**Hand-over after visit: bench pipetting robot**

The customer lets laboratory equipment to biology groups for a few months at a time. Units are carried between benches, used by people new to them and wiped with 70 % ethanol. The customer wants a pipetting robot with a rotating arm that works with hand-held electronic pipettes. Volume is 400 a year.

**Work**
- Take any of four parked pipettes and put it back unaided.
- Carry 0.5 kg at the tool, all that hangs from the arm included.
- Reach at least 580 mm from the arm's first axis; raise and lower the tool by at least 190 mm, at 60 mm/s.
- Enter wells at 9 mm pitch within 1 mm of their middle.
- Push a tip on with 30 N anywhere in reach. Eight tips together need 240 N; the tip-box supplier will adapt his box to our tool.
- Stop if a hand under the tool pushes back with 15 N.
- If power fails, drop neither arm nor pipette.

**Fits**
- Pipette handle 32 x 30 mm, with a 16 mm groove, 2.5 mm long, under it and a finger hook 92 mm above its lower end. The eight-channel head is 80 x 22 mm.
- Plates are 127.76 x 85.48 mm. Two existing carriers stand 150 mm apart against the robot's foot. Each holds by three magnets at 30 mm pitch, 6.5 mm above the bench.
- Supply is 24 V through a 5.5 x 2.5 mm plug, at most 115 W.

**Limits**
- Height 520 mm, to go under a shelf; foot within 350 x 330 mm.
- 20 kg with supply, tools and waste tub, so that one person can move it.
- The waste tub packs to 40 mm high and survives 121 °C in an autoclave.
- IEC 61010-1 applies.

Between lets, the customer's workshop must reach the electronics and change a joint's drive with hand tools.

The designer's answer:

**Where the weight goes**

The brief asks for long reach from a small foot. A gantry would need rails around the whole bench area, which a 350 x 330 mm foot rules out. An arm that bends up and down reaches far enough, but its shoulder must hold the weight all the time. With 0.9 kg in the upper link, 0.6 in the forearm, 0.6 in the hand and 0.5 at the tool, a 656 mm arm loads its root with 9.81 x (0.9 x 0.12 + 0.6 x 0.375 + 0.6 x 0.58 + 0.5 x 0.656) = 10 N m. Each joint would then need a brake too. I swing all links in a horizontal plane and lift the whole arm on a column. At the joints weight then loads bearings only, and one brake holds the arm's height.

Two joints would place the tool. A third sets the hand square to a plate's rows and to the parked pipettes. The links are 240 and 270 mm, and the tool hangs 146 mm from the wrist. Over the plates the hand points back toward the foot, so the wrist folds 137° on that side and 110° on the other.

**A lift that feels**

The lift carries about 3.5 kg, or 34 N. I size it for 150 N continuous and 300 N peak. A belt would be simple, but I want the thrust to pass through one place where I can measure it. A 12 x 4 ball screw does that. At 300 N it needs 300 x 0.004 / (2π x 0.9) = 0.21 N m, and the NEMA 17 stepper is rated 0.42. At 60 mm/s it turns at 900 rpm, so torque there must be checked on the bench. Backdriving by the weight gives about 0.02 N m against a 0.5 N m spring-applied brake.

Motor current would hide a 10 N push in friction, so the screw's lower bearings hang on two leaves in a 7075 block. Each is 24 long, 7 wide and 4 thick. At 10 N each leaf takes 5 N; 8 mm from its middle this gives 5 x 8 / 18.7 = 2.1 MPa, or 30 microstrain. One full bridge reads it. The controller doses the tip push by this signal and stops at 10 N of any other vertical push.

The carriage runs on a 15 mm profile rail with two blocks 76 mm apart. The arm's moment at the column is 14 N m, or 184 N per block, against 4.61 kN. The spine is 80 x 25 mm aluminium bar. At the top of travel it leans 14 000 x 350 / (69 000 x 104 000) = 0.0007 rad, about half a millimetre at the tool. I accept this, because the hand's camera can find the height of what lies below from the spot of a laser beside it.

**One joint, three times**

All three joints use one module: a brushless bus servo, 1.2 N m rated and 3.4 peak, with an encoder on its output. The stretched arm has about 0.5 kg m² about the shoulder, so rated torque gives 2.4 rad/s² and 90°/s in 0.7 s. The elbow sees about 0.17 kg m² and the wrist 0.014, so both have more in hand.

Bolting the link straight to the servo's horn would put 10 N m of tilt on its small bearings. Instead two 6804 bearings, 44 mm apart, carry the link in a yoke: 10 / 0.044 = 227 N each. A flex disc of 1 mm spring steel passes torque to the yoke and gives way to misalignment. A wave washer takes up bearing play. The yoke arms sit on dowels pressed into both arm and post, since play there would rock the tool.

Slip rings would wear and need room. The bus lead is three loose 1.4 mm strands, and at each joint it lies in a flat spiral that takes the swing by bending. It is made as four plugged leads, so a joint can be opened without cutting wire. At the column the lead hangs in a loop.

**Holding a pipette without power**

A motorised gripper adds mass at full reach and needs a lock. I use a permanent magnet with a release coil between two steel prongs; a steel keeper on each adapter closes the circuit. I estimate 30 N of hold against 5 N of weight. Two pegs on the keeper enter the prongs and centre the tool from up to 3 mm aside. The adapter's floor lies in the groove under the handle and takes both weight and tip push.

The arm cannot give 240 N. The wide tool for the eight-channel pipette therefore has two fixed hooks, which pass a tip box with 8 mm a side. The adapted box must pull on them: (240 - 30) / 2 = 105 N each, while the arm gives 30.

The pipettes hang on a two-part rack that folds for carrying. Friction washers hold its hinges, pins in arc slots stop them, and ball plungers mark the working position. Each pipette hangs by its own finger hook, and its weight swings the handle into a V groove.

**400 a year**

The frame pieces are milled or turned aluminium, with seats and dowel holes cut in one set-up where they must agree. Flat steel pieces are laser cut, but for the two prongs, which are milled. The covers are moulded in PC-ABS V0, with draft and with seams facing the mould's opening; the arm's half shells are gated inside their rims. Rack beams and their covers are extruded, because each pair shares one section. The foot is a 10 mm stainless plate, wanted for its weight. Its ballast, 90 mm of 70 x 35 steel bar, is screwed on from below before the foot's cover goes on. The tub is folded silicone on a polypropylene tray; both stand 121 °C.

The lift is built aside, lowered onto the foot and bolted from below. The arm's cheek and the two bands go on next, and the arm grows outward from the carriage. The rack's root, the second cheek and the rack come last. To reach the boards, the rack comes off at its root hinge, the cap is prised off and four screws free the cheek. To change a servo, shells, lower cable grip, flex disc, hub and upper yoke arm come off and the lower lead is unplugged. The servo then lifts out with its upper pivot, and its other lead is unplugged outside. At the wrist the hand's covers come off first, to free that lead.

**Check against the brief**

- Height: met for the robot, 460 of 520 mm. A held pipette's finger hook rises to 361 - 3 + 63 = 421 mm; if its handle ends over 99 mm higher, the lift must stop lower. Foot: met, about 315 x 296 of 350 x 330 mm.
- Mass: to be weighed. Ballast weighs 1.72 kg, and stop button, strap and third adapter 0.31 kg together; with 17.3 kg for all else that makes 19.3 kg complete, by estimate 0.7 kg under the limit. Any excess must come off the rack or the loose parts, as weight elsewhere helps to hold the foot down when a tip is pushed on at full stretch.
- Reach: met, 656 mm against 580. Stroke: met, 218 mm against 190.
- 60 mm/s: to be tested, for the motor's torque at 900 rpm.
- 0.5 kg: to be tested. Lift and joints carry it by calculation, but the magnet's hold is an estimate.
- Pipette handle and eight-channel head: to be tested in the adapters, which follow the given sizes.
- Four parked pipettes: met for places and reach; the wrist stands 284 to 462 mm from the shoulder there, and can stand 275 to 510. Taking and putting back are to be tested with the magnet. The rack has four stations within the arm's reach, and the set holds three adapters and one wide tool; with two adapters the fourth pipette would have nothing to be taken by. The wide tool fits only the first or last station.
- 30 N tip push: to be tested. Without ballast I estimate that at full stretch in the worst direction the foot lifts at 28 to 32 N. The tool is then 925 mm from the line between the two outermost pads on the left, and the ballast's 16.9 N lie 152 mm inside that line. They add 16.9 x 152 / 925 = 2.8 N, so the foot lifts at 30.8 to 34.8 N. That leaves little at the lower end, and the robot is heavier to carry. Three parked pipettes of 0.5 kg, 106 to 127 mm outside the line, take off 4.9 x 340 / 925 = 1.8 N and can leave 29 N. The left pads must then move out with the foot's edge, which may grow by 35 mm. Over the carriers, at the farthest corner well, the moment about the line between the two pads behind the column is 30 x 0.424 = 12.7 N m. The robot's 174 N balances that if its centre of gravity lies 73 mm inside that line; the column's axis lies 97 mm inside, so this is to be tested.
- Eight tips: to be tested with the adapted box. A plain box will not do.
- Stop at 15 N under the tool: to be tested; the threshold is 10 N. While a tip is pushed on, a hand there meets up to 30 N, a miss; the controller must allow this only at the tips' height, and the customer must say if that will do. Sideways nothing measures force, and the wrist can push with 3.4 / 0.146 = 23 N. The risk assessment must show if the servos need a lower torque limit.
- 1 mm in a well: to be tested. One encoder step at the shoulder is 0.25 mm at full reach, and gear backlash remains. The camera must correct the rest.
- Power failure: met for height by the brake; for the tool to be tested with the magnet. The arm can still be swung by hand, so it needs securing for transport. Each unit comes with a strap for this. The arm is raised above the rack and folded round the column's back; the way round both is 1.2 m, and the strap is 1.5 m long.
- Power: to be tested. With every load at its peak I count 24 x (3.2 + 0.6 + 0.25 + 0.6) = 112 W, which leaves only 3 W. The arm's breaker opens only over 3.8 A, or 126 W in all, so the controller, which reads the arm's current, must keep it under 3.3 A.
- Tub: met, 29 of 40 mm folded; autoclaving to be tested, without the tray's PC-ABS clip and its two rubber sockets, which pull out.
- Wiping: to be tested. The joints' seams are 0.4 mm gaps, and the lift's slot stays open by 7.5 mm on both sides of its strip, so the robot bears a damp cloth, not a jet. Ethanol can craze PC-ABS round its screws; if screwed covers fail, they need another plastic.
- IEC 61010-1: to be tested. With the rocker switch at the back as the only stop, the assessor may ask for one in front. On foot and column every place in front lies behind the arm's sweep. A latching stop button therefore sits in the supply's 24 V lead and stands on the bench, to the left of the tub. At the end of the shoulder's swing the elbow is 56 mm to the right of the column's axis, so the hand's tip comes at most 270 + 156 - 56 = 370 mm to the left of it. The button stands at 503 mm, where a hand reaches it without passing the arm.
- Service with hand tools: met, but a yoke arm sits on pressed dowels and needs a small puller.
- Carriers and supply plug: met, with three magnets per carrier at the given pitch and height and a 5.5 x 2.5 socket.

design.py (build123d, millimetres) builds the pieces and their assembly, and ends with product, the parts list, where each made piece names the folder of its shop programs. Its other words: bodies: what moves as one, the first standing still; joins: how the copies of a body hold; joints: a tree, each at 0 in the pose drawn; holds_by: the pair that keeps a setting, or hand, or load; stops: copies that meet at the end of a range; couples: gears, screws, belts and cables; followers: pushed along until they touch; cables: drawn only; order: each copy with the way it comes from, and how far; show: about six seconds of the product at work; beside: lies by the product; yearly: how many are made in a year; spec: the ratings, loads, sizes and flows of such a product; drives: what moves each axis; tools: tool points with their payload; unit: two parts of one bought reducer or screw; tolerances: datums, sizes and fits that matter, by piece. Part 1 of 5:

FILE: design.py
"""Benchtop pipetting robot: a lift and three servo joints, with tool rack, waste tub and tools."""

import math
from bisect import bisect
from contextlib import contextmanager
from functools import cache
from itertools import accumulate

from build123d import *


# ---- Axes and pose. x points to the arm's side of the column, y to its back.
SHOULDER_X = 138
UPPER_LINK, FOREARM, TOOL_X = 240, 270, 146
ARM_Z, ARM_LOW, ARM_HIGH = 343, 143, 361  # height of the arm's middle: as drawn, lowest, highest
SHOULDER, ELBOW, WRIST = -31, -58, -63  # bend of each joint as drawn
SHOULDER_SWING, ELBOW_SWING, WRIST_SWING = 110, 115, 110  # to either side of straight; the links lie in one plane and meet a little further on
WRIST_FOLD = 137  # toward the column the wrist goes further, so that the hand stands square over all of both docks
RACK_X, RACK_Z = -109, 243
RACK_INNER, RACK_OUTER = 260, 292
RACK_ROOT_BEND, RACK_KNEE_BEND = 60, 60
ROOT_RANGE, KNEE_RANGE = (-30, 30), (-60, 0)  # of the rack's hinges, from where they are drawn
ROOT_WORKS, KNEE_WORKS = ROOT_RANGE[0], KNEE_RANGE[1]  # at work the rack stands on these two stops, and the hand reaches all four stations

# ---- Threads and fits
PITCH = {2: 0.4, 2.5: 0.45, 3: 0.5, 4: 0.7, 5: 0.8, 6: 1, 8: 1.25}
CORE = {2: 1.6, 2.5: 2.05, 3: 2.5, 4: 3.3, 5: 4.2, 6: 5, 8: 6.8}
CLEAR = {2: 2.4, 2.5: 2.9, 3: 3.4, 4: 4.5, 5: 5.5, 6: 6.6}
SUNK_HEAD = 2.24  # ISO 10642 head across, in diameters
PILOT = {2.2: 1.75, 2.9: 2.3}  # for tapping screws
PRESS, SLIP = 0.02, 0.02  # a dowel's holes are reamed so much under and over its size
PEG_D, PEG_L, PEG_SOCKET = 3, 3.6, (2.5, 5, 4)  # caps, domes and clip have pegs that go into rubber sockets
LEAD_IN, EDGE_BREAK = 0.5, 0.4
WALL, THIN_WALL, DRAFT = 2.5, 2, 1
SEAM_POCKET = (4, 1.4, 0.6)  # half shells are gated on the inner part of their rims; the other half has a pocket there, behind a lip: length, width and depth

# ---- Foot. Its own x runs along the docking edge. Corners are (x, y, radius).
FOOT_TURN = 26
PAD_H, PLATE_T = 1.5, 10
PLATE_TOP = PAD_H + PLATE_T
DOCK_Y = -176
FOOT = [(-196, DOCK_Y, 24), (101, DOCK_Y, 22), (112, -60, 500), (101, 71, 25), (52, 104, 120), (-8, 122, 40), (-135, 72, 160), (-210, -50, 150)]
PLINTH_SEAM, PLINTH_TOP, PLINTH_TAPER, PLINTH_EDGE, PLINTH_X = 46, 76, 6, 14, 52
COLLAR = [(-67, 20, 8), (90, 20, 8), (90, 130, 8), (-56, 130, 8)]  # under the column's back
SKIRT = [(0.5, 77), (3, 66), (9, 57), (21, 47), (50, 29), (80, 19), (112, 14.5)]  # out from the cheek, height
SHAFT = (-41, 63, 50)  # opening for the lift: from x, to x, half its depth
MOTOR_WELL = 50
GATE_POCKET, GATE_LIP = (10, 5, 0.7), 0.3  # in the plinth, under each band's gate: width, length and depth, and how far the band overlaps it
FEATHER = [(-105.5, 77, 0), (-115, 77, 0), (-111, 69.7, 0), (-106.5, 72.5, 0)]  # (y, z): the sweep would run out to nothing at the plinth's seam, and ends half a millimetre thick
POSTS = [(x, y) for x in (-38, 38) for y in (-66, 66)]
POST_L = 60
FOOT_BOSSES = [(75, -130), (108, -75), (105, -10)]
PADS = [(-184, -163), (89, -164), (100, -85), (91, 65), (-8, 111), (-118, 62), (-191, -48)]  # close to the rim
DOCKS, PLATE_Y = (-120, 30), -250  # the middles of the two labware blocks
DOCK_MAGNETS = [x + k * 30 for x in DOCKS for k in (-1, 0, 1)]  # three for each labware block
MAGNET_D, MAGNET_H, GLUE = 6, 3, 0.1
PAD_D, INSERT_D, INSERT_L = 16, 4, 4
BALLAST, BALLAST_BOLTS = (-40, 50, -146, -76, PLATE_TOP, PLATE_TOP + 35), [(-20, -111), (30, -111)]  # under the plinth, as far to the arm's side as the sweep leaves room

# ---- Column. Its side view is (y, z, radius).
COLUMN = [(-108, 60, 0), (96, 60, 0), (96, 460, 85), (-52, 460, 290), (-166, 411, 32), (-78, 311, 40)]
CHEEK_X, CHEEK_R, CHEEK_RIM, CHEEK_EDGE = 67, 380, 8, 4
BAND = [(-112.8, 20, 0), (96, 20, 0), *COLUMN[2:]]  # the same line, carried on down into the foot
BAND_INSET, BAND_LAP, BAND_SEAM_Y = 3, 2.5, 10.6
FRONT_CROWN = [(0, 15), (0.45, 14), (0.62, 8), (0.74, 6), (0.9, 2), (1, 2)]  # part of the way up, crown
BACK_CROWN = [(0, 9), (0.6, 9), (0.92, 2), (1, 2)]
BAND_STOPS = [0.3, 0.42, 0.56, 0.64, 0.72, 0.79, 0.88, 0.97, 0.19]  # round the side view
SLOT_W, SLOT_LOW, SLOT_HIGH = 59, 83, 391
STRIP_X, STRIP_W, STRIP_T, STRIP_LOW, STRIP_HIGH = 61, 44, 2, 56, 414
CAP_Z, CAP_HALF, CAP_X, CAP_DISH = 426, (44, 32), 71, 1.8
CAP_PEGS = [(-28, CAP_Z), (28, CAP_Z), (-14, CAP_Z + 14), (14, CAP_Z + 14)]
PRY_W, PRY_H = 10, 1.5  # notch under the cap's rim, for a blade
CROSS_X, CROSS_Z, CROSS_PITCH, CROSS_D = 30, 271, 4.2, 3
CROSS = [(k * CROSS_PITCH, 0) for k in range(-3, 4)] + [(0, k * CROSS_PITCH) for k in (-3, -2, -1, 1, 2, 3)]
STATUS_Y, STATUS_BOARD, STATUS_HOLES, STATUS_PLUG = -72, (36, 56), [(0, -22), (0, 22)], (-10, -22)
LIGHT_Y, LIGHT_T, LIGHT_PLATE, PIPE_D, PIPE_ROOT = -75, 2, 32, 2.7, 0.55
PANEL_Y, PANEL_Z, PANEL, PANEL_T = 90, 118, (70, 66), 1.5
PANEL_HOLES = [(x, z) for x in (-30, 30) for z in (-28, 28)]
PANEL_WINDOW = (48, 56)
JACK_AT, FUSE_AT, SWITCH_AT, NETWORK_AT = (-12, -14), (-12, 13), (11, 13), (11, -14)
JACK_D, SWITCH_D, NETWORK = 12.2, 20, (15, 16.5)  # panel cut-outs of the barrel socket and fuse holder, the rocker switch and the RJ45 keystone
FUSE_L, FUSE_TAB = 24, 5  # the holder behind the panel's face
VENTS = [z + 7 * k for z in (170, 330) for k in range(5)]
SOCKET, SOCKET_X = (62, 42), 81  # neck of the rack on its cheek
BOARD_T = 1.6

# ---- Lift
SPINE_X, SPINE_T, SPINE_W, SPINE_TOP = -8, 25, 80, 432
SPINE_BACK, SPINE_MID = SPINE_X - SPINE_T, SPINE_X - SPINE_T / 2
SPINE_BOLTS, SPINE_DOWELS = [(SPINE_MID, y) for y in (-32, -10, 10, 32)], [(SPINE_MID, y) for y in (-21, 21)]
# The second of these pins is a diamond pin to DIN 6321 C: it is relieved along their line, and so takes up the error in their pitch.
DIAMOND, DIAMOND_SHANK, DIAMOND_LAND, SPINE_DOWEL_DEPTH = (6, 12), (4, 6), 1, 9
RAIL_L, RAIL_Z, RAIL_W, RAIL_H, RAIL_PITCH = 350, 253, 15, 10, 40  # miniature profile rail 15
RAIL_HOLES = [RAIL_Z + k * RAIL_PITCH for k in range(-4, 5)]
RUNNER, RUNNER_HOLES, RUNNER_AT = (42, 32, 16), (20, 25), (-38, 38)
SCREW_X, SCREW_D, SCREW_LEAD = 38, 12, 4
NUT_D, NUT_L, NUT_FLANGE, NUT_CIRCLE = 24, 40, (40, 30, 10), 32  # ball nut 12 x 4
NUT_HOLES = [(NUT_CIRCLE / 2 * math.cos(math.radians(a)), NUT_CIRCLE / 2 * math.sin(math.radians(a))) for a in (45, 135, 225, 315)]
MOTOR_Z, MOTOR_S, MOTOR_L, MOTOR_PILOT, ENCODER_L = 54, 42.3, 40, 22, 9  # NEMA 17
MOTOR_HOLES = [(x, y) for x in (-15.5, 15.5) for y in (-15.5, 15.5)]
MOTOR_SHAFT, MOUNT_T = (5, 18), 10
FIXED_Z, FIXED_T, TOP_Z, TOP_T = 93, 20, 399, 14
FIXED_TOP = FIXED_Z + FIXED_T
BLOCK_BOLT, BLOCK_DOWEL, BRIDGE = 33, 24, (18, 19)  # the carriage passes under the bridge: its x and half width
LAND_H, LANDS, RAIL_DATUM_Z = 2, [(45, 75), (392, SPINE_TOP)], 121  # the motor mount and top block straddle a land each; the rail lies against a shoulder
# The fixed block is a load cell: the screw's bearings hang on two leaves, which bend in an S. 10 N give 30 microstrain at the gauge's four grids.
CELL_BOSS, CELL_END, SLIT, LEAF = 20, STRIP_X - 2, 6.5, (24, 7, 4)  # a leaf's length, width and thickness
LEAF_Y = CELL_BOSS + SLIT + LEAF[1] / 2
GAUGE, GAUGE_AT = (22, 6, 0.3), (SCREW_X, -LEAF_Y)
MOUNT_MID, FIXED_MID, TOP_MID = MOTOR_Z + MOUNT_T / 2, FIXED_Z + FIXED_T / 2, TOP_Z + TOP_T / 2
WIDE_CORNER, NARROW_CORNER = 5.5, 3.2  # inside corners of milled pieces
THRUST, FLOAT = (10, 26, 8, 15.1), (8, 22, 7, 12.5)  # bearings 7000 and 608: bore, outside, width, inner ring
THRUST_TOP = FIXED_TOP + 0.3  # the pair stands proud of its seat, so that the retainer clamps it
THRUST_Z, FLOAT_Z, FLOAT_PLAY = THRUST_TOP - 2 * THRUST[2], TOP_Z + 4, 1
SPACER, LOCK_NUT = (10, 14, 5), (10, 16, 5)
RETAINER_D, RETAINER_T = 42, 3
RETAINER_HOLES = [(17 * math.cos(math.radians(a)), 17 * math.sin(math.radians(a))) for a in (45, 135, 225, 315)]
BRAKE_HOLES = [(20 * math.cos(math.radians(a)), 20 * math.sin(math.radians(a))) for a in (0, 120, 240)]
BRAKE_D, BRAKE_L, BRAKE_SHAFT, BRAKE_FLANGE, BRAKE_DISC = 46, 25, 6, 2, 4
COUPLING_Z, COUPLING, DRIVE_END = 60, (19, 25), (8, 12)
EAR_X, EAR_T, EAR_Y, OUTRIGGER_Y = 46, 6, 51.5, 45
CHEEK_SCREW_Y = 12
CARRIAGE_X, CARRIAGE_PLATE, CARRIAGE_END = SPINE_X + RUNNER[2], (6.5, 34, 108), 59
CARRIAGE_BACK = CARRIAGE_X + CARRIAGE_PLATE[0]
RUNNER_SCREWS = [(y * RUNNER_HOLES[1] / 2, z + k * RUNNER_HOLES[0] / 2) for z in RUNNER_AT for k in (-1, 1) for y in (-1, 1)]
CARRIAGE_W, CARRIAGE_H = 57, 48
FINGERS, FINGER = [(y, z) for y in (-25.5, 25.5) for z in (-18, 18)], (6, 12)
STRAND_D, LEAD_BORE, LEAD_PLUG = 1.4, 3.1, (6, 5)  # the arm's leads: three strands, the bore that holds them, and their 2 x 2 plug
WAY_D, WAY_GRIP = 8.2, (LEAD_BORE, 8.4, 5)  # each cable way passes the plug; a slit rubber bush then grips the lead
WAY_Y, WAY_Z, GROOVE_W = 25.3, -6.5, 3.2  # the lead lies in a groove in the carriage's side
GUARD_END, GUARD_H = STRIP_X + STRIP_T + 1, 9  # a nose carries the groove past the strip's edge
BUMPER_AT, BUMPER_D, BUMPER_L = (17, 26), 8, 18
LOW_STOP, HIGH_STOP = ARM_LOW - CARRIAGE_H / 2, ARM_HIGH + CARRIAGE_H / 2
HOME_Z, HOME_HOLES, HOME_BASE = 375, (-8.5, 8.5), 2.5
FLAG, FLAG_T, FLAG_HOLES = (-2, 37, 6, 18), 1, [(22, 12), (32, 12)]
HOME_Y = -CARRIAGE_W / 2 - FLAG_T / 2
SPINE_CLIP_AT, CARRIAGE_CLIP_AT = (-15, 270), (20, -19.5)  # they grip both ends of the hanging loop
P_CLIP_REACH, P_CLIP_D, P_CLIP_T = 10.5, 3.2, 1.2
MAIN_Z, MAIN_BOARD, MAIN_HOLES = 163, (76, 96), [(y, z) for y in (-33, 33) for z in (-43, 43)]
MAIN_PLUGS = {"supply": (-1, -28), "brake": (-1, -12), "computer": (-1, 4), "bus": (-1, 23), "stepper": (1, -28), "encoder": (1, -10), "status": (1, 7), "home": (1, 20), "gauge": (1, 32)}  # edge, place along it
COMPUTER_Z, COMPUTER_HOLES = 298, [(y, z) for y in (-24.5, 24.5) for z in (-29, 29)]  # Raspberry Pi hole pattern
COMPUTER, STANDOFF_L, CLIP_STANDOFF_L = (56, 85), 6, 10
STANDOFFS = {2.5: (5, STANDOFF_L, 6, 4.5), 3: (5.5, STANDOFF_L, 6, 4.5), 4: (7, CLIP_STANDOFF_L, 8, 8)}  # across flats, length, stud, female thread

# ---- Joint module. z is the axis; the barrel's link and the yoke's link each lie along their own +x.
POD_R, POD_H, BARREL_H, SEAM = 36, 35, 14, 0.4
POD_NECK = [(20, 31.3, 33.4, 3), (27, 29.2, 31.8, 2.65), (34, 28.1, 29.9, 2.35), (42, 27.5, 28.3, 2.1), (50, 27.2, 27.4, 2), (58, 27, 27, 2), (66, 27, 27, 2)]  # x, half width, height, fullness
POD_FULL, POD_MOUTH = 3.3, 35  # the barrel shows beyond this angle from the yoke's link
SHELL_SCREWS, WING_T = [(53, -20), (53, 20)], 4
POD_GATE_X = 58.5
WRIST_SEAM_X, SEAM_LINE = 39, (0.6, 0.3)  # round the underside of the wrist; width and depth of a seam that is only a groove
TUBE_D, TUBE_BORE, SPIGOT_L, BOND = 52, 48, 20, 0.08
PLUG_X, PLUG_NOSE, PLUG_CONE, PLUG_END = 38, 37, 7, 47
YOKE_END = 62
TUBE_L = UPPER_LINK - 2 * PLUG_END
SERVO, SERVO_NOSE, SERVO_BOSS, HORN_D, HORN_TOP, HORN_T = (42, 28, 26), 11, 16, 14, 18, 6
SERVO_SCREWS = [(-19, -10), (-19, 10)]
SERVO_SOCKET = 4  # depth; one bus socket lies on the axis in its underside, the other in its nose
HORN_SCREWS, HORN_DOWELS = [(4.5, 0), (0, 4.5), (-4.5, 0), (0, -4.5)], [(3.2, 3.2), (-3.2, -3.2)]
HUB_POSITION, FLEX_POSITION = 0.02, 0.04  # the zone in which each of these two dowel holes lies, in hub and flex disc
HOUSING_R, HOUSING_H, HOUSING_BACK, WELL_X, POCKET_W = 32.5, 16.5, -18, 22, 28.6
NECK_W, NECK_H = 26, 13.5
NECK_SCREWS = [(y, z) for y in (-7.5, 7.5) for z in (-8.5, 8.5)]  # their heads lie in the servo's well, so that a housing comes off its link
NECK_DOWELS = [(-8.5, 0), (8.5, 0)]
LINK_PIN_AT, LINK_PIN_L = SPIGOT_L / 2, 6  # a dowel through tube and spigot, from below, sets each joint upright
NECK_DOWEL_DEPTH, YOKE_DOWEL_DEPTH, HUB_DOWEL_DEPTH = 4.5, 6.5, 11.5  # how far they are pressed in
LEDGE_Z, LEDGE_R, BARREL_SCREWS = 9, 27.5, [(-6, -29.4), (-6, 29.4)]
PIVOT_D, PIVOT_Z, PIVOT_T, PIVOT_SHOULDER, PIVOT_PLAY = 52, 15.5, 2.5, 23, 0.04
PIVOT_SCREWS = [(x, y) for x in (-10.5, 10.5) for y in (-19, 19)]
JOINT_BEARING, BEARING_Z = (20, 32, 7, 23.8), 18.5  # 6804
JOINT_SEAT = JOINT_BEARING[1] + 0.01  # H7: the outer rings slide in
# Behind the lower bearing a wave washer gives 50 N, more than weight or tip force; behind the upper a shim sets the flex disc flat.
WAVE, WAVE_FREE, WAVE_FITTED = (26.4, 31.6, 0.4), 2.6, 1.1
BEARING_TOP = BEARING_Z + JOINT_BEARING[2]
PIVOT_GRIP, PIVOT_GRIP_Z = (LEAD_BORE, SERVO_BOSS + 0.3, 5), 19  # slit rubber bush in the lower pivot
LOOP_R, LOOP_Z = (18.5, 12.8), -29.2  # the lead's flat spiral under the lower yoke arm
ARM_RING, ARM_TOP, ARM_LIP, ARM_W, ARM_TAIL_TOP, ARM_END = 45, 27.5, 28.5, 20, 22.5, 57.8
# The arm is as deep as pivot, housing and shell allow: the wave washer tilts its seat by 4 minutes of arc, and the shoulder's greatest load by half a minute.
ARM_BELLY, ARM_BELLY_X, ARM_FOOT, ARM_FOOT_X, ARM_BACK, ARM_BACK_END, ARM_BLEND = 17, 26.6, 15, 33.5, 24.8, 36.5, 12
YOKE_X, YOKE_W, YOKE_SCREWS, YOKE_DOWELS = 38, 22, [(43.5, 0), (53, 0)], [(48, -6), (48, 6)]
YOKE_POSITION = 0.015  # the zone in which each of these dowel holes lies, in arm and post
YOKE_FLANGE, WING_X, WING_Y, WING_CORNER = (49.2, 4), 48.5, 23.5, 4.2
YOKE_WAY, SPIGOT_BORE, PLUG_T = (-15.3, -7.6), 43, 8
# The servo drives the upper arm through a flex disc: two pairs of struts, crosswise, take torque along their length and give way to all else.
FLEX_T, FLEX_WASHER, STRUT_W, FLEX_GAP, STRUT_ROOT = 1, (2.7, 6, 0.5), 1.2, 1.2, 0.5
FLEX_Z = ARM_TOP + FLEX_WASHER[2]
INNER_STRUT, OUTER_STRUT, OUTER_STRUT_L, FLEX_LUG, FLEX_PAD = 9.6, 18.2, 13, 3.5, 3
FLEX_SCREWS = [(OUTER_STRUT, 6), (-OUTER_STRUT, -6)]
BRACKET_X, BRACKET_T, BRACKET, BRACKET_WAY = 62.5, 6, (62, 50), (-22, WAY_Z)

# ---- Hand, along +x from the wrist. Rows are x, half width, top, bottom, fullness.
HAND = [(16, 22, 33.5, -33, 2.6), (30, 24.5, 33.5, -33, 2.6), (46, 28, 33, -32.5, 2.7), (70, 31, 31.5, -31, 2.8), (96, 32.5, 27.5, -28, 2.8), (116, 32.5, 22, -23.5, 2.8), (128, 32, 16.5, -18.5, 2.8), (136, 31.5, 12, -14, 2.8)]
HAND_SEAM, HAND_NOSE, HAND_GAP, SCOOP_R = -3, 133, 5, 21
PRONG_Y, PRONG_W, PRONG_H, PRONG_END = 24, 9, 10, 156
HAND_BAND = 0.5  # a band as high as the prongs stands proud along the upper shell
BUMPS = [(82, 14, -35), (108, 11.5, -31)]  # under the lamp and laser, under the camera: x, radius, z
LAMP_AT, LASER_AT, CAMERA_AT, LAMP_D, LASER_D, CAMERA_D = (82, -4.5), (82, 6), (108, 0), 8, 6, 12
FOLD_ROOM, BULKHEAD = (28.5, 30.5), (47, 1.2)  # half width and height of the room for the folded forearm; start and thickness at the edge of the wall beside it
HAND_GATE_X = 90
WEB = (3.8, 3.5)  # joins that wall to a screw's boss
FRAME_T, FRAME_H, FRAME_IN, FRAME_NECK_END, FRAME_THROAT = 8, 8, 15, 52, (5.5, -5)  # the lead's channel: half width and floor
FRAME_SIDE = [(PLUG_X, NECK_W / 2, 0), (55.5, NECK_W / 2, WIDE_CORNER), (69.5, 26, 8), (126, 26, 3)]
KEEL, KEEL_LOW, KEEL_TOP, SET_SCREW_L = (66, 118, 17.5), -19, -12.5, 8
HAND_SCREWS = [(x, y) for x, half in ((58, 9.5), (98, 22)) for y in (-half, half)]
PRONG_ROOT = [(101.5, FRAME_IN, 1), (122, FRAME_IN, 3), (129, PRONG_Y - PRONG_W / 2, 8)]
PRONG_SCREWS, PRONG_DOWELS = [(110.5, 21), (117, 21.5)], [(105, 19.5), (122.5, 21.5)]
TOOL_PEG_D, TOOL_PEG_PLAY, TOOL_PEG_L, TOOL_PEG_POINT, PRONG_MOUTH = 5, 0.1, 9, (1, 3), 7  # point and mouth find each other from 3 aside
PRONG_SLOT = 0.8  # one peg runs in a hole and the other in a slot so much longer, which takes up the error in their pitch
CORE_AT, CORE_D, COIL_D, COIL_L = 111, 10, 16, 24
HAND_BOARD_X, HAND_BOARD, HAND_BOARD_HOLES = 79, (32, 46), [(0, -19.5), (0, 19.5)]
HAND_BOARD_CORNER = 7  # cut off beside the bulkhead
HAND_PLUGS = {"bus": (-1, 0), "lamp": (1, -13.5), "coil": (1, -4.5), "laser": (1, 4.5), "camera": (1, 13.5)}  # edge, place along it

# ---- Rack. Each link lies along its own +x; the tools hang on its +y side.
BEAM, BEAM_START, COVER_T, COVER_GAP, COVER_OPEN, END_CAP_L = (48, 31), 30, 1.8, 0.2, 22, 10
END_CAP_LINE = 2.3  # the line round its face, inside the beam's oval
RACK_POD_R, RACK_POD_H, FORK_SLOT, FORK_R, FORK_H = 26.5, 22, 17, 21, 12.9
STATIONS_INNER, STATIONS_OUTER, STATION_L = (62, 198), (88, 236), 56
STATION_H, STATION_FRONT, VEE, RIDGE_Z, RIDGE_W, HOOK_ROOM = 21, 34.5, 40, 22, 18, 29
INNER_END, OUTER_END, BEAM_HOLLOW, BEAM_WALL = RACK_INNER - BEAM_START, RACK_OUTER - END_CAP_L, 26.2, 3
HOLLOW_Z = BEAM_HOLLOW / 2 - FORK_H  # the screws draw each shank onto the floor of the hollow
SHANK_W, SHANK_X, SHANK_END, SHANK_SCREWS, TONGUE_R = 25.8, 27.5, 80, (47, 64), 25.5
SHANK_PINS, SPRING_PIN, SPRING_PIN_HOLE = (37, 74), (3, 10), 3.05  # two ISO 8752 pins, in H12 holes, set each shank in its beam without play
SLEEVE, BUSH, FRICTION_D, FRICTION_T = (6.2, 8, 24), (8, 12, 12), 40, 1
TONGUE_H = FORK_SLOT / 2 - FRICTION_T
# Three disc springs on a bolt close each fork on its two friction washers with 590 N: the hinge slips at about 2.7 N m.
DISC, DISC_FREE, DISC_FITTED, DISCS, SHIM = (6.2, 12.5, 0.7), 1, 0.8, 3, (8, 14, 0.5)
STOP_R, STOP_D, STOP_L, STOP_PLAY = 15, 6, 30, 0.3
ROOT_SLOT, KNEE_SLOT = [RACK_ROOT_BEND + end for end in ROOT_RANGE], [-RACK_KNEE_BEND - end for end in KNEE_RANGE[::-1]]
# On its working stop a ball plunger in each fork drops into a hole in the tongue's rim.
PLUNGER, PLUNGER_BALL, PLUNGER_STROKE, PLUNGER_X, PLUNGER_Z, DETENT_D = (8, 16), 4.5, 1.5, 25.8, 3, 3.5
DETENT_DROP = PLUNGER_BALL / 2 - math.sqrt(PLUNGER_BALL ** 2 - DETENT_D ** 2) / 2
DOME_PEGS, DOME_WALL = [(0, -14), (0, 14)], 1.6
ROOT, ROOT_FLANGE, ROOT_SCREWS = (33, 32), (62, 12), [(0, -12.5), (0, 12.5)]
# The root stays on the spine. The rack comes off at its hinge and the cheek by four screws from outside, wherever the lift stands; that lays the boards open.
ROOT_BOLTS, ROOT_DOWELS = [(y, z) for y in (-26, 26) for z in (-12, 12)], [(-12.5, 0), (12.5, 0)]
STATION_SCREWS, STATION_T = (-3.8, 3.8), 2.2
STATION_Y = BEAM[0] / 2 + COVER_GAP + COVER_T

# ---- Waste tub, folded, in the foot's own frame. Sections are (inset, z).
TUB = [(-536, -262, 44), (-284, -262, 36), (-284, -178, 14), (-207, -178, 30), (-219, -60, 200), (-160, 98, 34), (-310, 98, 200), (-478, -40, 300)]
TUB_TOP = [(0, 26), (1, 29), (4, 29), (9, 22), (13, 28), (15, 28), (19, 22), (23, 27), (25, 27), (34, 6)]
TUB_UNDER = [(0.3, 22.5), (2.4, 22.5), (3.2, 26.5), (8.2, 19.5), (9.8, 19.5), (14, 25.5), (18.2, 19.5), (19.8, 19.5), (23.9, 24.5), (32.6, 4)]
TRAY_TOP = [(5, 0), (6, 14.5), (8, 16.5), (26, 16.5), (31.5, 4)]
TRAY_UNDER = [(7.5, 0), (8.5, 14), (24.4, 14), (29.9, 1.5)]
CLIP_X, CLIP_W, CLIP_PEGS, SOCKET_SQUEEZE = -424, 22, [(-6, 13), (6, 13)], 0.4

# ---- The pipette that tools and stations are made for. It is not drawn
HANDLE, HANDLE_R, HANDLE_HEEL = (32, 30), 13, 8
NECK_D = 16  # a groove 2.5 long between handle and tip ejector
HOOK_Z, HOOK_DROP = 63, 6  # the finger hook, 20 wide: its underside over the keeper, and how far its tip hangs down
TOOL_Y, TOOL_Z = STATION_Y + STATION_T + 0.3 + HANDLE[1] / 2, RIDGE_Z - HOOK_Z  # a hanging tool's axis and the top of its keeper, from the rack's middle

# ---- Tools. A shell's x runs across the tool, its y upward from the keeper's seat, and its z out from the seam.
ADAPTER, ADAPTER_R, COLLAR_UP, EAR, EAR_H = [size + 2 * THIN_WALL for size in HANDLE], HANDLE_R + THIN_WALL, 20, (62, 24), 26
TOOL_WALL = THIN_WALL + 0.1  # the two halves squeeze the handle by 0.2
ADAPTER_SCREWS, ADAPTER_PAD, GRIPPER_PAD, RELIEF = [(22.5, -14, 0)], (26, -22, -4), (39, -42, -27), 0.4
BADGE, BADGE_RIM, TOOL_NOTCH, LATCH_SLOT = [(0, -24, 2.5), (9, 18, 1), (-9, 18, 1)], 1.5, (5, 7), (18.8, 21.3, -9, -3)
GRIPPER = [(-35, -1, 8), (-51, -46, 150), (-57, -100, 9.5), (57, -100, 9.5), (51, -46, 150), (35, -1, 8)]  # legs and hooks are kept short, to hang clear of the plinth at the first station
GRIPPER_GATE_Y = -72
GRIPPER_H, GRIPPER_EDGE = 14, 7  # hollow for an eight-channel head of 80 x 22 below y = -46
ARCH, ARCH_BEVEL = [(-46.5, -104, 0), (46.5, -104, 0), (31, -70, 130), (12, -47, 20), (-12, -47, 20), (-31, -70, 130)], 1.2  # the head shows in this window
CLAW_SCREWS, CLAW_T, CLAW_W = [(45, -60), (47.5, -84)], 2, 4
GRIPPER_SCREWS = [(26, -14, 0), *((x, y, CLAW_T / 2) for x, y in CLAW_SCREWS)]  # x, y and the height on which its bosses stand
CLAW_X, CLAW_OUT, CLAW_END, CLAW_TIP = 50, 9, -117, 51  # the hooks pass a tip box, 85.48 wide, by 8 a side
KEEPER_T, KEEPER_BOW, KEEPER_POLE = 6, 9.5, 20  # this section carries the flux for a hold of 30 N
KEEPER_BACK = ADAPTER[1] / 2 + KEEPER_BOW

# ---- Tools and brick on the bench, in the foot's own frame: x, y, turn
GRIPPER_AT, ADAPTERS_AT, BRICK_AT = (-60, -252, -2), [(-187, -307, 205), (54, -303, 165), (146, -300, 195)], (178, 138, 2)
BRICK, MAINS_PLUG_AT = (160, 68, 35), (405, 215, 15)
STOP_AT, STOP_BOX, BUTTON_D = (-560, 0), (72, 72, 54), 22  # beside the tub, outside the arm's sweep
STRAP_AT, STRAP = (190, 20), (20, 65, 25)  # 1500 of strap, rolled up: bore, outside and width


# ---- Shapes that many pieces use
LOW, HIGH = (Align.CENTER, Align.CENTER, Align.MIN), (Align.CENTER, Align.CENTER, Align.MAX)
CUT, KEEP = Mode.SUBTRACT, Mode.INTERSECT
X, Y, Z = Vector(1, 0, 0), Vector(0, 1, 0), Vector(0, 0, 1)
SLOPE = math.tan(math.radians(DRAFT))


def facing(point, way):
    """The place at a point whose z axis points this way."""
    return Plane(origin=point, z_dir=way).location


def heading(degrees):
    return Vector(math.cos(math.radians(degrees)), math.sin(math.radians(degrees)), 0)


def slab(x0, x1, y0, y1, z0, z1):
    return Solid.make_box(x1 - x0, y1 - y0, z1 - z0, Plane(origin=(x0, y0, z0)))


def rod(point, way, d, length, taper=0):
    """A round bar from a point; it narrows by the taper, in degrees a side."""
    plane, end = Plane(origin=point, z_dir=way), d / 2 - length * math.tan(math.radians(taper))
    return Solid.make_cone(d / 2, end, length, plane) if taper else Solid.make_cylinder(d / 2, length, plane)


def turned(profile):
    """A solid of revolution about z through (radius, z)."""
    return Solid.revolve(Face(Wire.make_polygon([(r, 0, z) for r, z in profile])), 360, Axis.Z)


def tapped(d, depth):
    """A blind tapped hole below z = 0, drilled three pitches deeper than its thread."""
    floor = -depth - 3 * PITCH[d]
    return turned([(0, 0), (d / 2, 0), (d / 2, -depth), (CORE[d] / 2, -depth), (CORE[d] / 2, floor), (0, floor - 0.3 * CORE[d])])


def drilled(d, depth):
    """A hole below z = 0 that ends in the drill's point."""
    return turned([(0, 0), (d / 2, 0), (d / 2, -depth), (0, -depth - 0.3 * d)])


def sunk(d, depth):
    """A clearance hole below z = 0 for an ISO 10642 screw."""
    head, hole = SUNK_HEAD * d / 2, CLEAR[d] / 2
    return turned([(0, 0), (head, 0), (hole, hole - head), (hole, -depth), (0, -depth)])


def seat(d, depth):
    """A bore below z = 0, with a lead-in."""
    return turned([(0, 0), (d / 2 + LEAD_IN, 0), (d / 2, -LEAD_IN), (d / 2, -depth), (0, -depth)])


def peg(root, way, length):
    """A moulded pin with a lead-in, which a rubber socket grips."""
    return facing(root, way) * turned([(0, 0), (PEG_D / 2 + (length - 1) * SLOPE, 0), (PEG_D / 2, length - 1), (PEG_D / 2 - 0.5, length), (0, length)])


def holes(shape, points, way=Z):
    """Copies of a hole whose mouths lie at these points and look this way."""
    return [facing(point, way) * shape for point in points]


def on_x(x, spots, z=0):
    return [(x, a, z + b) for a, b in spots]


def on_z(z, spots, x=0):
    return [(x + a, b, z) for a, b in spots]


def mirrored(side):
    """The corners of a whole outline, from those of its +y side, listed toward +x."""
    return [(x, -y, r) for x, y, r in side] + side[::-1]


def outline(corners, inset=0, least=4):
    """A closed line of straights and arcs round counter-clockwise corners (x, y, radius), set in all round."""
    points, bends = [Vector(x, y) for x, y, _ in corners], []
    for k, (_, _, radius) in enumerate(corners):
        a, b = (points[k] - points[k - 1]).normalized(), (points[(k + 1) % len(points)] - points[k]).normalized()
        turn = math.atan2(a.cross(b).Z, a.dot(b))
        inward = Z.cross(a + b).normalized()
        tip = points[k] + inward * (inset / math.cos(turn / 2))
        r = max(radius - math.copysign(1, turn) * inset, min(radius, least)) if radius else 0
        reach = r * math.tan(abs(turn) / 2)
        bends.append((tip - a * reach, tip + inward * math.copysign(r / math.cos(turn / 2) - r, turn), tip + b * reach))
    edges = []
    for (start, middle, end), after in zip(bends, bends[1:] + bends[:1]):
        if (end - start).length > 1e-6:
            edges.append(Edge.make_three_point_arc(start, middle, end))
        if (after[0] - end).length > 1e-6:
            edges.append(Edge.make_line(end, after[0]))
    return Wire(edges)


def oblong(x0, x1, y0, y1, radius=0):
    return [(x0, y0, radius), (x1, y0, radius), (x1, y1, radius), (x0, y1, radius)]


def prism(corners, low, high, taper=0, inset=0, plane=Plane.XY):
    """The outline drawn up from low to high; it narrows toward high by the taper."""
    way = plane.z_dir * (high - low)
    body = Solid.extrude(plane * Pos(0, 0, low) * Face(outline(corners, inset)), way)
    if not taper:
        return body
    sides = [face for face in body.faces() if abs(face.normal_at().dot(plane.z_dir)) < 0.5]
    return body.draft(sides, Plane(plane.origin + plane.z_dir * low, z_dir=way), taper)


def creases(shape, inner=False):
    """The sharp outside edges of a shape, or its sharp inside corners."""
    normals = {}
    for face in shape.faces():
        for edge in face.edges():
            normals.setdefault(edge, []).append(face.normal_at(edge @ 0.5))
    sharp = [(edge, pair[0] - pair[-1]) for edge, pair in normals.items() if pair[0].get_angle(pair[-1]) > 30]
    return [edge for edge, across in sharp if shape.is_inside(edge @ 0.5 + across * 0.1) == inner]


def between(table, x):
    """Reads a table of (x, value, ...) on a smooth curve that never overshoots."""
    k = min(max(bisect([row[0] for row in table], x) - 1, 0), len(table) - 2)
    h, values = table[k + 1][0] - table[k][0], []
    t = (x - table[k][0]) / h
    for column in range(1, len(table[0])):
        rates = [(b[column] - a[column]) / (b[0] - a[0]) for a, b in zip(table, table[1:])]
        slopes = [rates[0], *(2 * p * q / (p + q) if p * q > 0 else 0 for p, q in zip(rates, rates[1:])), rates[-1]]
        values.append((1 + 2 * t) * (1 - t) ** 2 * table[k][column] + t * t * (3 - 2 * t) * table[k + 1][column] + h * t * (1 - t) * ((1 - t) * slopes[k] - t * slopes[k + 1]))
    return values


def arch(x, half, base, high, full):
    """A half section across x, standing on z = base, with draft at its feet. Fullness 2 is an ellipse."""
    lean, turns = min(1.5 * SLOPE * abs(high), 0.5 * half), [k * math.pi / 400 for k in range(401)]
    rise = [abs(math.sin(t)) ** (2 / full) if 0 < k < 400 else 0 for k, t in enumerate(turns)]
    fine = [Vector(x, (half - lean * r) * math.copysign(abs(math.cos(t)) ** (2 / full), math.cos(t)), base + high * r) for t, r in zip(turns, rise)]
    run = [0, *accumulate((b - a).length for a, b in zip(fine, fine[1:]))]
    spots = [(bisect(run, s := run[-1] * k / 12) - 1, s) for k in range(1, 12)]
    points = [fine[0], *(fine[i] + (fine[i + 1] - fine[i]) * ((s - run[i]) / (run[i + 1] - run[i])) for i, s in spots), fine[-1]]
    ways = [Vector(0, -lean, way * high).normalized() * (run[-1] / 12) for way in (1, -1)]
    return Wire([Edge.make_spline(points, ways, parameters=list(range(13)), scale=False), Edge.make_line(fine[-1], fine[0])])


# ---- Foot
FOOT_PLANE = Plane.XY.rotated((0, 0, FOOT_TURN))
CHEEK_AXIS = CHEEK_X - CHEEK_R


@cache
def foot_skin(inset):
    """The foot's outside, or the room inside it: a plinth that sweeps down from the column on the arm's side."""
    low, top = PLATE_TOP - 2 * bool(inset), PLINTH_TOP - inset
    drum = prism(FOOT, low, top, PLINTH_TAPER, inset + 0.5 - (PLATE_TOP - low) * math.tan(math.radians(PLINTH_TAPER)), FOOT_PLANE)
    with BuildPart() as skin:
        add(drum)
        fillet(skin.faces().sort_by(Axis.Z)[-1].edges(), PLINTH_EDGE - inset)
        add(drum & prism(COLLAR, low - 1, top + 1, DRAFT, inset - 1))
        sweep_line = Edge.make_spline([(CHEEK_R + out, 0, z) for out, z in SKIRT])
        points = [sweep_line @ (k / 12) + Y.cross(sweep_line % (k / 12)) * inset for k in range(13)]
        corners = [points[-1], (points[-1].X, 0, 0), (0, 0, 0), (0, 0, points[0].Z), points[0]]
        section = Face(Wire([Edge.make_spline(points), *(Edge.make_line(a, b) for a, b in zip(corners, corners[1:]))]))
        add(Pos(CHEEK_AXIS, 0) * Rot(0, 0, -90) * Solid.revolve(section, 180, Axis.Z), mode=KEEP)
    return skin.part


@cache
def foot_room():
    """The room inside the foot, with round corners between its walls."""
    with BuildPart() as room:
        add(foot_skin(WALL))
        fillet([e for e in creases(room.part) if e.center().Z > PLATE_TOP and e.center().X > COLLAR[-1][0]], WALL / 2)
    return room.part


def gate_pocket(side):
    """Room for what is left of the gate on the front (side -1) or back (side 1) band's lower end."""
    (wide, long, deep), edge = GATE_POCKET, band_face(side, 0, PLINTH_TOP) - side * GATE_LIP
    return prism(oblong(-wide / 2, wide / 2, *sorted((edge, edge - side * long)), 1), PLINTH_TOP, PLINTH_TOP - deep, 5 * DRAFT)


def plinth_zone(gap):
    return slab(-300, PLINTH_X + gap, -300, 300, PLINTH_SEAM, 100)


def lift_shaft():
    return prism(oblong(SHAFT[0], SHAFT[1], -SHAFT[2], SHAFT[2], 4), PLINTH_SEAM + 10, PLINTH_TOP + 1, -DRAFT)


@cache
def make_foot_cover():
    with BuildPart() as cover:
        add(foot_skin(0))
        add(foot_room(), mode=CUT)
        add([plinth_zone(0.1), prism(FEATHER, PLINTH_X, PLINTH_X + 1, plane=Plane.YZ)], mode=CUT)
        add(lift_shaft(), mode=CUT)
        for x, y in FOOT_BOSSES:
            add(rod((x, y, PLATE_TOP), Z, 2 * INSERT_D, 60, -0.6) & foot_skin(WALL / 2))
            add([rod((x, y, PLATE_TOP), Z, INSERT_D, INSERT_L + 3.5), rod((x, y, PLATE_TOP), Z, INSERT_D, 40, 0.6) & foot_skin(WALL)], mode=CUT)
    return cover.part


@cache
def make_plinth():
    with BuildPart() as plinth:
        add(foot_skin(0))
        add(foot_room(), mode=CUT)
        add(plinth_zone(-0.1), mode=KEEP)
        add([lift_shaft(), gate_pocket(-1), gate_pocket(1)], mode=CUT)
        for x, y in POSTS:
            add(rod((x, y, PLATE_TOP + POST_L), Z, 8, 3, -DRAFT))
            add(rod((x, y, PLATE_TOP + POST_L), Z, CLEAR[4], 6, -DRAFT), mode=CUT)
    return plinth.part


# ---- Column covers. Each cheek is built on the +x side; the rack's cheek is then mirrored.
def cheek_drum(inset):
    return Pos(CHEEK_AXIS, 0) * Rot(0, 0, 180) * rod((0, 0, 0), Z, 2 * (CHEEK_R - inset), 500)


def cheek_x(y, inset=0):
    return CHEEK_AXIS + math.sqrt((CHEEK_R - inset) ** 2 - y * y)


@cache
def cheek_skin(inset):
    with BuildPart() as skin:
        add(prism(COLUMN, 20, 80, DRAFT, inset - 0.4, Plane.YZ))
        add(cheek_drum(inset), mode=KEEP)
        face = skin.faces().sort_by(SortBy.AREA)[-2:].sort_by(Axis.X)[-1]
        fillet([e for e in face.edges() if e.center().Z > COLUMN[0][1] + 5], CHEEK_EDGE - inset)
    return skin.part


def cheek_dish():
    """A cheek with its rim, the pins behind which the bands stand, and the holes of the cap's sockets."""
    path = Plane.YZ * outline(COLUMN, BAND_INSET + WALL + 2.1)
    with BuildPart() as dish:
        add(cheek_skin(0))
        add(cheek_skin(WALL), mode=CUT)
        add(cheek_drum(CHEEK_RIM), mode=CUT)
        add(slab(0, 100, -200, 200, 0, PLINTH_TOP), mode=CUT)
        for _, y, z in (path @ part for part in BAND_STOPS):
            add(rod((cheek_x(y, WALL / 2), y, z), -X, 3.6, CHEEK_RIM, DRAFT))
        for y, z in CAP_PEGS:
            add(rod((CHEEK_X + 1, y, z), -X, PEG_SOCKET[1] + GLUE, 10), mode=CUT)
    return dish.part


def screw_well(cheek, y, z, floor):
    """A well under the cap, whose floor stands on x = floor."""
    top = cheek_x(y, WALL / 2)
    return (cheek + rod((floor, y, z), X, 10.5, top - floor, -DRAFT)) - rod((floor + THIN_WALL, y, z), X, 6.5, 40, -DRAFT) - rod((floor - 1, y, z), X, CLEAR[3], 4)


@cache
def make_arm_cheek():
    half, dish = SLOT_W / 2, cheek_dish()
    for side in (-1, 1):
        dish = screw_well(dish, side * CHEEK_SCREW_Y, TOP_MID, STRIP_X + STRIP_T)
    with BuildPart() as cheek:
        add(dish)
        add(prism([(-half, SLOT_LOW, half), (half, SLOT_LOW, half), (half, SLOT_HIGH, 3), (-half, SLOT_HIGH, 3)], 60, 70, plane=Plane.YZ), mode=CUT)
        for y in (-EAR_Y, EAR_Y):  # bosses on the fixed block's ears
            foot = (EAR_X + EAR_T, y, FIXED_MID)
            add(rod(foot, X, 6.2, cheek_x(y, WALL / 2) - foot[0], -DRAFT))
            add(rod(foot, X, PILOT[2.9] + 0.1, 9.5, 0.6), mode=CUT)
    return cheek.part


def socket_skin(inset):
    """The neck from which the rack grows."""
    wide, high = SOCKET
    with BuildPart() as neck:
        add(prism(oblong(-wide / 2, wide / 2, RACK_Z - high / 2, RACK_Z + high / 2, high / 2 - 1), CHEEK_X - 7, SOCKET_X - inset, 6, inset - 1, Plane.YZ))
        fillet(neck.faces().sort_by(Axis.X)[-1].edges(), 3.2 - inset)
    return neck.part


@cache
def make_rack_cheek():
    dish = cheek_dish()
    for side in (-1, 1):
        dish = screw_well(dish, side * CHEEK_SCREW_Y, TOP_MID, -SPINE_BACK)
    with BuildPart() as cheek:
        add(dish)
        add(socket_skin(0) - cheek_drum(WALL / 2))
        fillet([e for e in creases(cheek.part, inner=True) if e.center().X > CHEEK_X - WALL and abs(e.center().Z - RACK_Z) < SOCKET[1]], WALL / 2)
        add(socket_skin(WALL), mode=CUT)
        add(prism(oblong(-TONGUE_R - 0.5, TONGUE_R + 0.5, RACK_Z - FORK_SLOT / 2, RACK_Z + FORK_SLOT / 2, 1), SOCKET_X - 6, SOCKET_X + 1, -DRAFT, plane=Plane.YZ), mode=CUT)
        for y, z in ROOT_SCREWS:
            add(facing((SOCKET_X, y, RACK_Z + z), X) * sunk(3, 4), mode=CUT)
    return mirror(cheek.part, Plane.YZ)


def band_section(point, normal, crown):
    """Across a band: a bow from cheek to cheek, and a flat land under each cheek's rim."""
    edge, land = cheek_x(point.Y, CHEEK_RIM - BAND_LAP), cheek_x(point.Y, CHEEK_RIM + 0.3)
    top, under = ([point + X * x + normal * (rise - depth) for x, rise in ((-edge, 0), (-land, 0), (0, 2 * crown), (land, 0), (edge, 0))] for depth in (0, WALL))
    corners = [top[3], top[4], under[4], under[3]], [under[1], under[0], top[0], top[1]]
    bows = Edge.make_bezier(*top[1:4]), Edge.make_bezier(*under[3:0:-1])
    return Wire([edge for bow, run in zip(bows, corners) for edge in (bow, *(Edge.make_line(a, b) for a, b in zip(run, run[1:])))])


@cache
def band_stations(side):
    """(point, outward normal, crown) along the front (side -1) or back (side 1) band, from below the plinth's top to past the seam on the head."""
    path, crowns = Plane.YZ * outline(BAND, BAND_INSET), BACK_CROWN if side > 0 else FRONT_CROWN
    parts = [s for s in (k / 170 for k in range(170)) if side * ((path @ s).Y - BAND_SEAM_Y) > -45 and (path @ s).Z > BAND[0][1] + 5][::side]
    return [(path @ s, (path % s).cross(X), between(crowns, min(1, max(0, (k - 5) / (len(parts) - 10))))[0]) for k, s in enumerate(parts)]


@cache
def band_skin(side):
    return Solid.make_loft([band_section(*station) for station in band_stations(side)])


def band_zone(side):
    near, far = BAND_SEAM_Y + 0.1 * side, 200 * side
    return slab(-100, 100, min(near, far), max(near, far), PLINTH_TOP, 500)


def band_face(side, x, z):
    """The y of a band's outside."""
    bows = band_skin(side).faces().sort_by(SortBy.AREA)[-2:]
    return side * max(side * face.find_intersection_points(Axis((x, 0, z), Y * side))[0][0].Y for face in bows)


def band_boss(side, x, z, y, d):
    """A boss on the inside of a band, for a tapping screw."""
    length = abs(band_face(side, x, z) - y) - WALL / 2
    return rod((x, y, z), Y * side, 2 * d + 0.2, length, -0.6) - rod((x, y, z), Y * side, PILOT[d], min(length - WALL / 2, 8.5)) - rod((x, y, z), Y * side, PILOT[d], length - WALL / 2, 0.6)


@cache
def make_front_band():
    with BuildPart() as band:
        add(band_skin(-1))
        add(band_zone(-1), mode=KEEP)
        for x, z in STATUS_HOLES:
            add(band_boss(-1, CROSS_X + x, CROSS_Z + z, STATUS_Y, 2.9))
        add([rod((CROSS_X + x, STATUS_Y, CROSS_Z + z), -Y, CROSS_D, 40) for x, z in CROSS], mode=CUT)
    return band.part


@cache
def make_light_guide():
    """Thirteen pipes that carry the lamps' light through the band."""
    half = LIGHT_PLATE / 2
    with BuildPart() as guide:
        add(prism(oblong(CROSS_X - half, CROSS_X + half, CROSS_Z - half, CROSS_Z + half, 4), -LIGHT_Y, LIGHT_T - LIGHT_Y, DRAFT, plane=Plane.XZ))
        for x, z in CROSS:
            tip = band_face(-1, CROSS_X + x, CROSS_Z + z)
            add(rod((CROSS_X + x, tip, CROSS_Z + z), Y, PIPE_D, LIGHT_Y - LIGHT_T - tip, -0.6))
        fillet(creases(guide.part, inner=True), PIPE_ROOT)
    return guide.part


@cache
def make_back_band():
    wide, high = PANEL_WINDOW
    with BuildPart() as band:
        add(band_skin(1))
        add(band_zone(1), mode=KEEP)
        for x, z in PANEL_HOLES:
            add(band_boss(1, x, PANEL_Z + z, PANEL_Y, 2.2))
        add(prism(oblong(-wide / 2, wide / 2, PANEL_Z - high / 2, PANEL_Z + high / 2, 4), -80, -120, -DRAFT, plane=Plane.XZ), mode=CUT)
        add([prism(oblong(-25, 25, z - 1.2, z + 1.2, 1.1), -80, -120, -DRAFT, plane=Plane.XZ) for z in VENTS], mode=CUT)
    return band.part


def cap_skin(inset):
    wide, high = CAP_HALF
    ball = (wide + 4) ** 2 / (2 * CAP_DISH)
    with BuildPart() as skin:
        for x, grow in ((CHEEK_X - 6, 0.8), (CAP_X - inset, 0)):
            with BuildSketch(Plane.YZ.offset(x)):
                with Locations((0, CAP_Z)):
                    Ellipse(wide - inset + grow, high - inset + grow)
        loft()
        add(Pos(CAP_X - CAP_DISH + ball, 0, CAP_Z) * Solid.make_sphere(ball + inset), mode=CUT)
    return skin.part

def pry_notch():
    rim = CAP_Z - CAP_HALF[1]
    return prism(oblong(-PRY_W / 2, PRY_W / 2, rim - 3, rim + 4), CHEEK_X - 3, CHEEK_X + PRY_H, DRAFT, plane=Plane.YZ)


@cache
def make_cap():
    with BuildPart() as cap:
        add(cap_skin(0))
        add(cap_skin(THIN_WALL), mode=CUT)
        add([cheek_drum(0), pry_notch()], mode=CUT)
        root = CAP_X - THIN_WALL - 0.5
        add([peg((root, y, z), -X, root - cheek_x(y) + PEG_L) for y, z in CAP_PEGS])
    return cap.part


# ---- Arm covers
def seam_pocket(place):
    """Room for what is left of the other half's gate. The place lies on the rim's inner edge, and its y points into the wall."""
    long, wide, deep = SEAM_POCKET
    return place * prism(oblong(-long / 2, long / 2, -1, wide, 0.5), 0, deep, 5 * DRAFT)


def pod_rim(side):
    """Where a pod's shell is gated (side 1), and where it meets the other's gate (side -1)."""
    return Pos(POD_GATE_X, side * (POD_NECK[-1][1] - THIN_WALL)) * Rot(0, 0, 90 - 90 * side)


def hand_rim(side):
    return Pos(HAND_GATE_X, side * (between(HAND, HAND_GATE_X)[0] - THIN_WALL)) * Rot(0, 0, 90 - 90 * side)


@cache
def pod_skin(inset):
    """Upper half of a joint's pod: a dome on the axis that flows into the round link."""
    radius, height, sections = POD_R + 0.6 - inset, POD_H - inset, []
    for angle in (9, 20, 31, 43, 55, 67, 79, 90, 100, 111):
        x = -radius * math.cos(math.radians(angle))
        share = abs(x) / radius
        sections.append(arch(x, radius * math.sin(math.radians(angle)), 0, height * (1 - share ** POD_FULL) ** (1 / POD_FULL), POD_FULL - 0.6 * share ** 2))
    sections += [arch(x, half - inset, 0, high - inset, full) for x, half, high, full in POD_NECK]
    return Solid.make_loft(sections)


def pod_mouth():
    """Where the barrel shows and the other link swings."""
    reach = 150
    corner = reach / math.tan(math.radians(POD_MOUTH))
    fan = prism([(0, 0, 0), (corner, reach, 0), (-reach, reach, 0), (-reach, -reach, 0), (corner, -reach, 0)], -1, BARREL_H + SEAM, DRAFT)
    return fan + rod((0, 0, -1), Z, 2 * (POD_R + 0.9), BARREL_H + SEAM + 1, DRAFT)


def folded_neck(side, grow=0):
    """Seen from above, the hand's neck when the wrist is folded to this side of the pod."""
    turn, half = side * (180 - WRIST_FOLD), NECK_W / 2 + 0.8 + grow
    return [(*tuple(heading(turn) * x + heading(turn + 90) * y)[:2], 0) for x, y, _ in oblong(0, 80, -half, half)]


def wrist_mouth(side):
    return pod_mouth() + prism(folded_neck(side), -1, BARREL_H + SEAM, DRAFT)


def joint_shell(d, folds=0):
    """Half a pod, with two bosses of this diameter that stand on the yoke block's wings. On the side to which the wrist folds, a wall closes its wider mouth."""
    with BuildPart() as shell:
        add(pod_skin(0))
        add(pod_skin(THIN_WALL), mode=CUT)
        for x, y in SHELL_SCREWS:
            out = math.copysign(12, y)
            add(prism(oblong(x - d / 2, x + d / 2, min(y - math.copysign(d / 2, y), y + out), max(y - math.copysign(d / 2, y), y + out), d / 2 - 0.1), WING_T / 2, 30, -DRAFT) & pod_skin(THIN_WALL / 2))
        if folds:
            jamb = prism(folded_neck(folds, 1.4), 0, POD_H, -0.6) - prism(folded_neck(folds, -0.2), -1, POD_H, DRAFT) - rod((0, 0, -1), Z, 2 * POD_R, POD_H + 1, DRAFT)
            add(jamb & slab(POD_R - 6, YOKE_END, *sorted((0, 40 * folds)), 0, POD_H) & pod_skin(THIN_WALL / 2))
        add(wrist_mouth(folds) if folds else pod_mouth(), mode=CUT)
        add([slab(YOKE_END - 0.2, 80, -40, 40, -1, 40), seam_pocket(pod_rim(-1))], mode=CUT)
    return shell.part


def upper_shell(folds):
    with BuildPart() as shell:
        add(joint_shell(4.6, folds))
        add([rod((x, y, WING_T / 2), Z, PILOT[2.2], 8) for x, y in SHELL_SCREWS], mode=CUT)
    return shell.part


def lower_shell(folds):
    with BuildPart() as shell:
        add(joint_shell(7.2, folds))
        for x, y in SHELL_SCREWS:
            add(rod((x, y, 0), Z, CLEAR[2], 5), mode=CUT)
            add(rod((x, y, WING_T / 2 + THIN_WALL), Z, 4.6, 30, -DRAFT), mode=CUT)
    return shell.part


@cache
def make_upper_joint_shell():
    return upper_shell(0)


@cache
def make_lower_joint_shell():
    return lower_shell(0)


def make_upper_wrist_shell():
    return upper_shell(1)


def make_lower_wrist_shell():
    wide, deep = SEAM_LINE
    with BuildPart() as shell:
        add(lower_shell(-1))
        add(slab(WRIST_SEAM_X, WRIST_SEAM_X + wide, -40, 40, BARREL_H, 40) - pod_skin(deep), mode=CUT)
    return shell.part


def barrel_gap():
    return prism(oblong(20, 50, -NECK_W / 2 - 0.3, NECK_W / 2 + 0.3), LEDGE_Z, -BARREL_H - 1, -0.6) + slab(20, 50, -NECK_W / 2 - 0.3, NECK_W / 2 + 0.3, LEDGE_Z, BARREL_H + 1)


@cache
def make_barrel():
    inner, lean = POD_R - THIN_WALL, 0.3
    with BuildPart() as barrel:
        add(turned([(POD_R, -BARREL_H), (POD_R - lean, BARREL_H), (inner + 0.2, BARREL_H), (inner, LEDGE_Z + THIN_WALL), (LEDGE_R + 0.3, LEDGE_Z + THIN_WALL),
                    (LEDGE_R + 0.3, LEDGE_Z), (inner - lean, LEDGE_Z), (inner, -BARREL_H)]))
        add(barrel_gap(), mode=CUT)
        add(rod((0, 0, LEDGE_Z - 1), Z, 2 * inner - 1.2, 4) - slab(HOUSING_BACK, WELL_X - 4, -40, 40, 0, 20), mode=CUT)  # room for the servo and the neck
        with Locations(*[(x, y, LEDGE_Z + THIN_WALL) for x, y in BARREL_SCREWS]):
            Hole(CLEAR[2] / 2, THIN_WALL)
    return barrel.part


def folded_forearm(side):
    """Where the forearm lies at the end of the wrist's fold, as the hand's upper (side 1) or lower (side -1) half sees it."""
    return Rot(0, 0, -side * (180 - WRIST_FOLD))


def pod_room(side, more=0):
    """What the wrist's pod sweeps, as that half of the hand sees it, and its neck at both ends of the range."""
    grow = HAND_GAP + more
    radius, height, (half, high) = POD_R + 0.6 + grow, POD_H + grow, (size + more for size in FOLD_ROOM)
    points = [(radius * math.cos(t) ** (2 / POD_FULL), 0, height * math.sin(t) ** (2 / POD_FULL)) for t in (math.radians(a) for a in (0, 3, 10, 22, 36, 50, 64, 76))]
    corners = [points[-1], (0, 0, height + 1), (0, 0, -8), (radius + 0.3, 0, -8), points[0]]
    section = Face(Wire([Edge.make_spline(points), *(Edge.make_line(a, b) for a, b in zip(corners, corners[1:]))]))
    neck = Rot(0, 0, side * (180 - WRIST_SWING)) * prism(oblong(24, 80, -grow - 27, grow + 27), -8, height - 4, 12)
    folded = folded_forearm(side) * prism([(-half, -8, 0), (half, -8, 0), (half - 0.7, high, half - 2), (0.7 - half, high, half - 2)], 10, 110, plane=Plane.YZ)
    return Pos(0, 0, -side * HAND_SEAM) * (Rot(0, 0, 180) * Solid.revolve(section, 360, Axis.Z) + [neck, folded])


def hand_nose(inset):
    """What lies before the hand's leaning nose."""
    return prism(oblong(HAND_NOSE - inset, 175, -50, 50), -1, 45, -12)


@cache
def hand_skin(side, inset):
    """The hand's upper (side 1) or lower (side -1) half, standing on z = 0 with its seam."""
    first, last, sections = HAND[0][0], HAND[-1][0], []
    for k in range(13):
        x = first + (last - first) * k / 12
        half, top, bottom, full = between(HAND, x)
        sections.append(arch(x, half - inset, 0, (top - HAND_SEAM if side > 0 else HAND_SEAM - bottom) - inset, full))
    with BuildPart() as skin:
        add(Solid.make_loft(sections))
        add(hand_nose(inset), mode=CUT)
        add(rod((TOOL_X, 0, -1), Z, 2 * (SCOOP_R + inset), 45, -12 if side > 0 else -3), mode=CUT)
        if side < 0:
            for x, radius, z in BUMPS:
                add(rod((x, 0, HAND_SEAM - z - inset), -Z, 2 * (radius - inset), 14, -18))
    return skin.part


def hand_room(side):
    """The room inside that half, with round corners between its walls."""
    with BuildPart() as room:
        add(hand_skin(side, THIN_WALL))
        fillet([e for e in creases(room.part) if e.center().Z > 1 and e.center().X > HAND[1][0]], THIN_WALL / 2)
    return room.part


def hand_shell(side, boss_d, boss_z):
    with BuildPart() as shell:
        add(hand_skin(side, 0))
        if side > 0:
            add([prism(oblong(0, HAND_NOSE - 6, *flank), 0, PRONG_H, DRAFT) & hand_skin(side, -HAND_BAND) for flank in ((-50, -PRONG_Y), (PRONG_Y, 50))])
        else:
            fillet(creases(shell.part, inner=True), THIN_WALL / 2)  # the roots of the bumps
        add(hand_room(side), mode=CUT)
        for x, y in HAND_SCREWS:
            add(rod((x, y, boss_z), Z, boss_d, 40, -0.6) & hand_skin(side, THIN_WALL / 2))
        (start, thick), face = BULKHEAD, FOLD_ROOM[0] + 0.5  # it shuts the hollow in which the forearm folds
        for end, depth in ((100, thick), (start + WEB[0], WEB[1])):
            wall = prism(oblong(start, end, *sorted((side * face, side * (face + depth)))), boss_z, 40, -0.6)
            add((folded_forearm(side) * wall) & hand_skin(side, THIN_WALL / 2))
        add([pod_room(side), seam_pocket(hand_rim(-1))], mode=CUT)
    return shell.part
